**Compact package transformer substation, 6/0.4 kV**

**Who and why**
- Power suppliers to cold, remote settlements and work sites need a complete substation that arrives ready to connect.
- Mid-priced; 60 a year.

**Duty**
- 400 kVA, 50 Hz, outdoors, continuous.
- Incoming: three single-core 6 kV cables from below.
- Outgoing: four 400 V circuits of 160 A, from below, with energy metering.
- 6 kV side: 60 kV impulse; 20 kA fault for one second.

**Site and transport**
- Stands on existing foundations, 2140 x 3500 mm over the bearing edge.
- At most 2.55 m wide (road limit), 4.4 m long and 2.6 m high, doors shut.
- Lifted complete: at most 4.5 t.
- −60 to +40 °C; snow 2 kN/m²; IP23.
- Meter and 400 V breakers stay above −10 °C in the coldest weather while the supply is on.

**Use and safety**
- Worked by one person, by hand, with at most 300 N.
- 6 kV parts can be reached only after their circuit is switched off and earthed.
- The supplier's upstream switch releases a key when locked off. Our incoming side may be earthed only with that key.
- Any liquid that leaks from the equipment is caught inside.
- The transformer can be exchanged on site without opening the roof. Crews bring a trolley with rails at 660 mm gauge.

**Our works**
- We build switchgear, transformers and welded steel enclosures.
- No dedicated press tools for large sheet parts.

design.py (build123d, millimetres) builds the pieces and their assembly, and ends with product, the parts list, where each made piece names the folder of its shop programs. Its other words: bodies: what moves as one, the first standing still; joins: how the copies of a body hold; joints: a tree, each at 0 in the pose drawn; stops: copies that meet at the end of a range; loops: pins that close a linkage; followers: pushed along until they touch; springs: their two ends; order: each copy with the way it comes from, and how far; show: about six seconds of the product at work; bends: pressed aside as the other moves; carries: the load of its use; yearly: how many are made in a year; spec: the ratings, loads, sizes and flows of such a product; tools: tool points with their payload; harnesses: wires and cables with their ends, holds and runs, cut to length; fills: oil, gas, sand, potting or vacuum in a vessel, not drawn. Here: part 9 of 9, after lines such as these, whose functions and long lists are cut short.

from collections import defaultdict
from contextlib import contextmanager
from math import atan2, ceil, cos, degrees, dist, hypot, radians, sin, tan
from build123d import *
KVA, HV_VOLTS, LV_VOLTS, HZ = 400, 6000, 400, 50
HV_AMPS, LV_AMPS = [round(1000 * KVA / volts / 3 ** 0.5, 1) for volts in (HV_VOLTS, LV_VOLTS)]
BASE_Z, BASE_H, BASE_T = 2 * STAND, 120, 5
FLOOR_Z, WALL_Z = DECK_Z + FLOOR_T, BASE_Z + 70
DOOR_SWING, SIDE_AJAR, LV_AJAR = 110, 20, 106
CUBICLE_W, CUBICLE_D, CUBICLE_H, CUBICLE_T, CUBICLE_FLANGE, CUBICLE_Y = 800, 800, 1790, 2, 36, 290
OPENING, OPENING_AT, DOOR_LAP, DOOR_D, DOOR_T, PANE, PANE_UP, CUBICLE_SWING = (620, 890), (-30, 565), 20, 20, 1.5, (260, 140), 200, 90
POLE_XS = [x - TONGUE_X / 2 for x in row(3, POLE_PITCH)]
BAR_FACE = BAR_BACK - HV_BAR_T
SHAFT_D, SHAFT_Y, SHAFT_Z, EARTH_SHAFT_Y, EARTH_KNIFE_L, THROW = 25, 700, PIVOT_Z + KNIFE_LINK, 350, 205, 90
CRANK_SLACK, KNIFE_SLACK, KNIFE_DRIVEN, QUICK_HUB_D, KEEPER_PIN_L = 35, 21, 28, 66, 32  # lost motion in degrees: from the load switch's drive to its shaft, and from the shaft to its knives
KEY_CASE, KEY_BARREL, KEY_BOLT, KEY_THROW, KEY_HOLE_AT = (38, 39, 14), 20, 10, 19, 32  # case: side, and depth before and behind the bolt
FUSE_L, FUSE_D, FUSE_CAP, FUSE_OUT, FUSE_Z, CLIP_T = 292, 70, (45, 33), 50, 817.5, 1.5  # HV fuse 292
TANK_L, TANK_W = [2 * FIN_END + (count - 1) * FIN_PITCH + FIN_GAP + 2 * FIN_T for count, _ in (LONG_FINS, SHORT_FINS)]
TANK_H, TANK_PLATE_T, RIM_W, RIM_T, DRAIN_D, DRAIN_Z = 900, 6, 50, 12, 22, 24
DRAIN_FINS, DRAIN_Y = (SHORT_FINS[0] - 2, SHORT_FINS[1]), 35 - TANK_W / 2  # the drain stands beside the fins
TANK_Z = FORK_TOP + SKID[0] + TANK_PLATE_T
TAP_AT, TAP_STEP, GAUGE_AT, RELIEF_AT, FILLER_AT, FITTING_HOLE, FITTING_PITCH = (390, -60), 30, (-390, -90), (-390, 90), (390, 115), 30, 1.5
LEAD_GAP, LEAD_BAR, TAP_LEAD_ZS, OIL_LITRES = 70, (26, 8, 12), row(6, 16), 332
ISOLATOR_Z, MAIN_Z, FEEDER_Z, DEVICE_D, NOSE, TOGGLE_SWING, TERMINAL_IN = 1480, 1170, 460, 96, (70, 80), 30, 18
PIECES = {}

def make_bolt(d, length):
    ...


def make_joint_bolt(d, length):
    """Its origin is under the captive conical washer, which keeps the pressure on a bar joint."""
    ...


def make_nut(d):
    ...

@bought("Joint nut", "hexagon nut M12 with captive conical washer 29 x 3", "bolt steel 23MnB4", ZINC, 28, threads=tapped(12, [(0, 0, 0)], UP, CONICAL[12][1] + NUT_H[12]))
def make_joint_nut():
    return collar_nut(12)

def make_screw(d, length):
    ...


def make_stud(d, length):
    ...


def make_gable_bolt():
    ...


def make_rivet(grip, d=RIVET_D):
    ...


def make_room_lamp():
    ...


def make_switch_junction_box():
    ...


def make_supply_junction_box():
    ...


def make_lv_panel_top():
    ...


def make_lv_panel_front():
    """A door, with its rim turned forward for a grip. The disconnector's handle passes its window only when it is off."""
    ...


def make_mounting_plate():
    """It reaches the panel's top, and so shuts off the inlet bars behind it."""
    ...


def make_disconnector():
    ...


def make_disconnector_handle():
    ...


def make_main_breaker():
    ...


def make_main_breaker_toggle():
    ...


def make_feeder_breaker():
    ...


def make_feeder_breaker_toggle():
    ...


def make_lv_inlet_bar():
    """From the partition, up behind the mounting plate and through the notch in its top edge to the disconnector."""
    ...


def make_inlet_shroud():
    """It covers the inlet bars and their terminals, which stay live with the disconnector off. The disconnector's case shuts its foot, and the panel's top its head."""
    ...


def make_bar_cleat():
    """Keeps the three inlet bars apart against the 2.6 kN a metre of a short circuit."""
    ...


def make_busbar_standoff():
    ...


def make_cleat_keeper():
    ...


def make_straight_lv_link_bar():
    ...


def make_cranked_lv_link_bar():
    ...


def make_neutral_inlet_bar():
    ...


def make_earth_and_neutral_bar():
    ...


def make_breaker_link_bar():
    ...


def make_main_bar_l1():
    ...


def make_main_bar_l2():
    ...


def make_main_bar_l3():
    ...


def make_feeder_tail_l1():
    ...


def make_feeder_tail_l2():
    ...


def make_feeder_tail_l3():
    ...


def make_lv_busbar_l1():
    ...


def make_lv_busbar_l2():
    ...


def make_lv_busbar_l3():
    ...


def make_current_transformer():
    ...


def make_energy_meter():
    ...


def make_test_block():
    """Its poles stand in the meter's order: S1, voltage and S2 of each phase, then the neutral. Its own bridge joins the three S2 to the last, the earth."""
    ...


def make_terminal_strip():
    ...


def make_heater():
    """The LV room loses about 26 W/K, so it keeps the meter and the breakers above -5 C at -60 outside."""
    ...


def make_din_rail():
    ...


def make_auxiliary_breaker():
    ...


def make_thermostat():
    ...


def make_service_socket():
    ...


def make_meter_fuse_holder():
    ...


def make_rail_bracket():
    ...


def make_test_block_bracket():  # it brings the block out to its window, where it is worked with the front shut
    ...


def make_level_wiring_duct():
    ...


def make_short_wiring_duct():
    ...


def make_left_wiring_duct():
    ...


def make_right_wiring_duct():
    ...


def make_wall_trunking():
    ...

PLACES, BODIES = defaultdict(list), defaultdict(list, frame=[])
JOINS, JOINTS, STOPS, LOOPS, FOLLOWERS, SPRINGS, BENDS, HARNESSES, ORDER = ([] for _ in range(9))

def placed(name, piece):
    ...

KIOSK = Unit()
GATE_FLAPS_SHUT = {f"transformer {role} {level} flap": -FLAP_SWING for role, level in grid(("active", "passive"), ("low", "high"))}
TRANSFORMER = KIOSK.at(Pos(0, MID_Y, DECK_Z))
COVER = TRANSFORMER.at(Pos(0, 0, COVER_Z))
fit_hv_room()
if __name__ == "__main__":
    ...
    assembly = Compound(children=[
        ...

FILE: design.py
        *placed("LV panel top", make_lv_panel_top()),  # LV panel top
        *placed("LV panel front", make_lv_panel_front()),  # LV panel front
        *placed("Mounting plate", make_mounting_plate()),  # Mounting plate
        *placed("Disconnector", make_disconnector()),  # Disconnector
        *placed("Disconnector handle", make_disconnector_handle()),  # Disconnector handle
        *placed("Main breaker", make_main_breaker()),  # Main breaker
        *placed("Main breaker toggle", make_main_breaker_toggle()),  # Main breaker toggle
        *placed("Feeder breaker", make_feeder_breaker()),  # Feeder breaker
        *placed("Feeder breaker toggle", make_feeder_breaker_toggle()),  # Feeder breaker toggle
        *placed("LV inlet bar", make_lv_inlet_bar()),  # LV inlet bar
        *placed("Inlet shroud", make_inlet_shroud()),  # Inlet shroud
        *placed("Bar cleat", make_bar_cleat()),  # Bar cleat
        *placed("Busbar standoff", make_busbar_standoff()),  # Busbar standoff
        *placed("Cleat keeper", make_cleat_keeper()),  # Cleat keeper
        *placed("Straight LV link bar", make_straight_lv_link_bar()),  # Straight LV link bar
        *placed("Cranked LV link bar", make_cranked_lv_link_bar()),  # Cranked LV link bar
        *placed("Neutral inlet bar", make_neutral_inlet_bar()),  # Neutral inlet bar
        *placed("Earth and neutral bar", make_earth_and_neutral_bar()),  # Earth and neutral bar
        *placed("Breaker link bar", make_breaker_link_bar()),  # Breaker link bar
        *placed("Main bar L1", make_main_bar_l1()),  # Main bar L1
        *placed("Main bar L2", make_main_bar_l2()),  # Main bar L2
        *placed("Main bar L3", make_main_bar_l3()),  # Main bar L3
        *placed("Feeder tail L1", make_feeder_tail_l1()),  # Feeder tail L1
        *placed("Feeder tail L2", make_feeder_tail_l2()),  # Feeder tail L2
        *placed("Feeder tail L3", make_feeder_tail_l3()),  # Feeder tail L3
        *placed("LV busbar L1", make_lv_busbar_l1()),  # LV busbar L1
        *placed("LV busbar L2", make_lv_busbar_l2()),  # LV busbar L2
        *placed("LV busbar L3", make_lv_busbar_l3()),  # LV busbar L3
        *placed("Current transformer", make_current_transformer()),  # Current transformer
        *placed("Energy meter", make_energy_meter()),  # Energy meter
        *placed("Test block", make_test_block()),  # Test block
        *placed("Heater", make_heater()),  # Heater
        *placed("DIN rail", make_din_rail()),  # DIN rail
        *placed("Auxiliary breaker", make_auxiliary_breaker()),  # Auxiliary breaker
        *placed("Thermostat", make_thermostat()),  # Thermostat
        *placed("Service socket", make_service_socket()),  # Service socket
        *placed("Meter fuse holder", make_meter_fuse_holder()),  # Meter fuse holder
        *placed("Rail bracket", make_rail_bracket()),  # Rail bracket
        *placed("Test block bracket", make_test_block_bracket()),  # Test block bracket
        *placed("Level wiring duct", make_level_wiring_duct()),  # Level wiring duct
        *placed("Short wiring duct", make_short_wiring_duct()),  # Short wiring duct
        *placed("Left wiring duct", make_left_wiring_duct()),  # Left wiring duct
        *placed("Right wiring duct", make_right_wiring_duct()),  # Right wiring duct
        *placed("Terminal strip", make_terminal_strip()),  # Terminal strip
        *placed("Room lamp", make_room_lamp()),  # Room lamp
        *placed("Switch junction box", make_switch_junction_box()),  # Switch junction box
        *placed("Supply junction box", make_supply_junction_box()),  # Supply junction box
        *placed("Wall trunking", make_wall_trunking()),  # Wall trunking
        *placed("Bolt M5x16", make_bolt(5, 16)),  # Bolt M5x16
        *placed("Bolt M6x12", make_bolt(6, 12)),  # Bolt M6x12
        *placed("Bolt M6x20", make_bolt(6, 20)),  # Bolt M6x20
        *placed("Gable bolt", make_gable_bolt()),  # Gable bolt
        *placed("Bolt M8x16", make_bolt(8, 16)),  # Bolt M8x16
        *placed("Bolt M8x90", make_bolt(8, 90)),  # Bolt M8x90
        *placed("Bolt M8x100", make_bolt(8, 100)),  # Bolt M8x100
        *placed("Bolt M10x20", make_bolt(10, 20)),  # Bolt M10x20
        *placed("Bolt M10x25", make_bolt(10, 25)),  # Bolt M10x25
        *placed("Bolt M12x40", make_bolt(12, 40)),  # Bolt M12x40
        *placed("Bolt M12x210", make_bolt(12, 210)),  # Bolt M12x210
        *placed("Joint bolt M6x16", make_joint_bolt(6, 16)),  # Joint bolt M6x16
        *placed("Joint bolt M8x20", make_joint_bolt(8, 20)),  # Joint bolt M8x20
        *placed("Joint bolt M8x30", make_joint_bolt(8, 30)),  # Joint bolt M8x30
        *placed("Joint bolt M10x25", make_joint_bolt(10, 25)),  # Joint bolt M10x25
        *placed("Joint bolt M10x30", make_joint_bolt(10, 30)),  # Joint bolt M10x30
        *placed("Joint bolt M10x35", make_joint_bolt(10, 35)),  # Joint bolt M10x35
        *placed("Joint bolt M12x25", make_joint_bolt(12, 25)),  # Joint bolt M12x25
        *placed("Joint bolt M12x30", make_joint_bolt(12, 30)),  # Joint bolt M12x30
        *placed("Nut M10", make_nut(10)),  # Nut M10
        *placed("Nut M12", make_nut(12)),  # Nut M12
        *placed("Nut M20", make_nut(20)),  # Nut M20
        *placed("Rivet 4x1.6", make_rivet(1.6)),  # Rivet 4x1.6
        *placed("Rivet 4x1.8", make_rivet(1.8)),  # Rivet 4x1.8
        *placed("Rivet 4x2", make_rivet(2)),  # Rivet 4x2
        *placed("Rivet 4x2.5", make_rivet(2.5)),  # Rivet 4x2.5
        *placed("Rivet 4x3", make_rivet(3)),  # Rivet 4x3
        *placed("Rivet 4x3.2", make_rivet(3.2)),  # Rivet 4x3.2
        *placed("Rivet 4x4", make_rivet(4)),  # Rivet 4x4
        *placed("Rivet 4x4.5", make_rivet(4.5)),  # Rivet 4x4.5
        *placed("Stud M10x45", make_stud(10, 45)),  # Stud M10x45
        *placed("Stud M12x700", make_stud(12, 700)),  # Stud M12x700
        *placed("Tapping screw 4.2x19", make_screw(4.2, 19)),  # Tapping screw 4.2x19
        *placed("Tapping screw 4.8x13", make_screw(4.8, 13)),  # Tapping screw 4.8x13
        *placed("Tapping screw 4.8x19", make_screw(4.8, 19)),  # Tapping screw 4.8x19
    ])

product = {
    "name": "Package transformer substation 400 kVA 6/0.4 kV",
    "yearly": 60,

    "pieces": PIECES,
    "bodies": BODIES,
    "joins": JOINS,
    "joints": JOINTS,
    "stops": STOPS,
    "loops": LOOPS,
    "followers": FOLLOWERS,
    "springs": SPRINGS,
    "bends": BENDS,
    # 6 kV, 38.5 A: site cable > cable terminal bars > incomer switch > busbars > feeder switch > fuses > wall bushings > risers > HV windings in delta, with the tap switch.
    # 400 V, 577 A: LV windings in star > coil bars, straps and foil connectors > bushings > link and inlet bars > disconnector > main breaker > current transformers > busbars > four outgoing breakers, where the site's cables end.
    # 230 V, 10 A each, from the link bars ahead of the main breaker (Auxiliary feeds), and back to the earth and neutral bar (Panel wiring):
    #   L3 > QF1 > strip X1 > junction box XD1 > through the transformer room's lamp EL2 > box XD2 > light switch SA1 > room lamps EL1 to EL3 > gable lamps EL4, EL5 (0.3 A);
    #   L2 > QF2 > thermostat SK1 > strip X2 > heater EK1 (6.5 A); L1 > QF3 > socket XS1.
    # Metering: 5 A from the current transformers TA1 to TA3 (Current circuits), and 3 x 400 V through the 2 A fuses FU1, with the neutral > test block XT > meter P1 (Meter tails).
    # Earth: both earthing shafts, the HV switchboard, the earth and neutral bar and the tank > M12 bosses on the base > two terminals outside. Flexible leads bond all ten doors, and one the core.
    # Interlocks, all mechanical: a bar between each cubicle's levers; a rim on its earthing lever that bars the door, and a pawl that holds the lever while the door is open; a key from the supply's switch to the incomer's earthing lever,
    # and one from the feeder's earthing lever to the transformer's gate, which gives it back only when shut; the disconnector's handle on the LV panel's front.
    "harnesses": HARNESSES,
    "order": ORDER,
    "show": [
        {"move": {"HV active door": DOOR_SWING, "transformer active door": DOOR_SWING - SIDE_AJAR}, "seconds": 1},
        {"move": {"HV passive door": DOOR_SWING, "transformer passive door": DOOR_SWING - SIDE_AJAR, "main breaker": TOGGLE_SWING, **GATE_FLAPS_SHUT}, "seconds": 1},
        {"move": {"disconnector": THROW, "feeder switch lever": THROW, "incomer switch lever": THROW}, "seconds": 1},
        {"move": {"feeder earthing lever": THROW}, "seconds": 0.8},
        {"move": {"feeder cam lock": THROW, "feeder key lock": KEY_THROW}, "seconds": 0.4},
        {"move": {"gate key lock": -KEY_THROW}, "seconds": 0.3},
        {"move": {"feeder door": CUBICLE_SWING, "transformer gate": CUBICLE_SWING, "LV panel door": CUBICLE_SWING}, "seconds": 1.2},
        {"move": {"tap switch": TAP_STEP}, "seconds": 0.4},
    ],
    "fills": [{"in": "Tank floor-1", "of": "mineral oil", "litres": OIL_LITRES}],
    "carries": [{"on": ["HV floor-1"], "newtons": 1500}, {"on": ["LV floor-1"], "newtons": 1500},  # a fitter with his tools
                {"on": [f"Roof sheet-{k + 1}" for k in range(len(PLACES["Roof sheet"]))], "newtons": 18000}],  # snow, 2 kN a square metre
    "spec": {
        "size": [None, None, BASE_Z + 2320],
        "work": [{"drive": "feeder switch lever", "by": "arm", "out": "feeder knife 1", "travel": KNIFE_DRIVEN}],  # the knives fly on through their slack, and rest at 49
        "loads": [{"joint": "feeder switch lever", "newtons": 250}, {"joint": "feeder earthing lever", "newtons": 250}],
        "grams": 3700000,
        "volts": HV_VOLTS, "amps": HV_AMPS, "hz": HZ, "ka": 20, "bil_kv": 60, "watts_lost": 5400, "cooling": "ONAN", "ip": "IP23",
        "use": "outdoor", "celsius": [-60, 40], "hot": {"Heater-1": 80},
        "mates": [["HV fuse-1", "HV fuse 292"], ["Fuse clip-1", "HV clips 292", [CUBICLE_W / 2 + POLE_XS[0], CUBICLE_Y + BAR_FACE - FUSE_OUT, FLOOR_Z + FUSE_Z], [0, 0, 1]],
                  ["Cable terminal bar-1", "bar end 50"], ["Straight LV link bar-1", "bar end 50"],
                  ["HV porcelain-1", "bushing 24/250"], ["LV porcelain-1", "bushing 1/630"], ["Tank cover-1", "tank hole 24/250"], ["Tank cover-1", "tank hole 1/630"],
                  ["DIN rail-1", "DIN rail"], ["Auxiliary breaker-1", "DIN foot"], ["Cable plate-1", "gland hole M63"]],
        "flows": [{"of": "mineral oil", "bar": 0.35, "in": COVER.point(*FILLER_AT, 100), "out": TRANSFORMER.point(TANK_L / 2 + 15, DRAIN_Y, TANK_Z + DRAIN_Z), "bore": 15}],
        "swap": {"pull": [0, -1, 0], "grip": "HV fuse-1", "release": "feeder door", "live": False, "tools": False},
    },
}
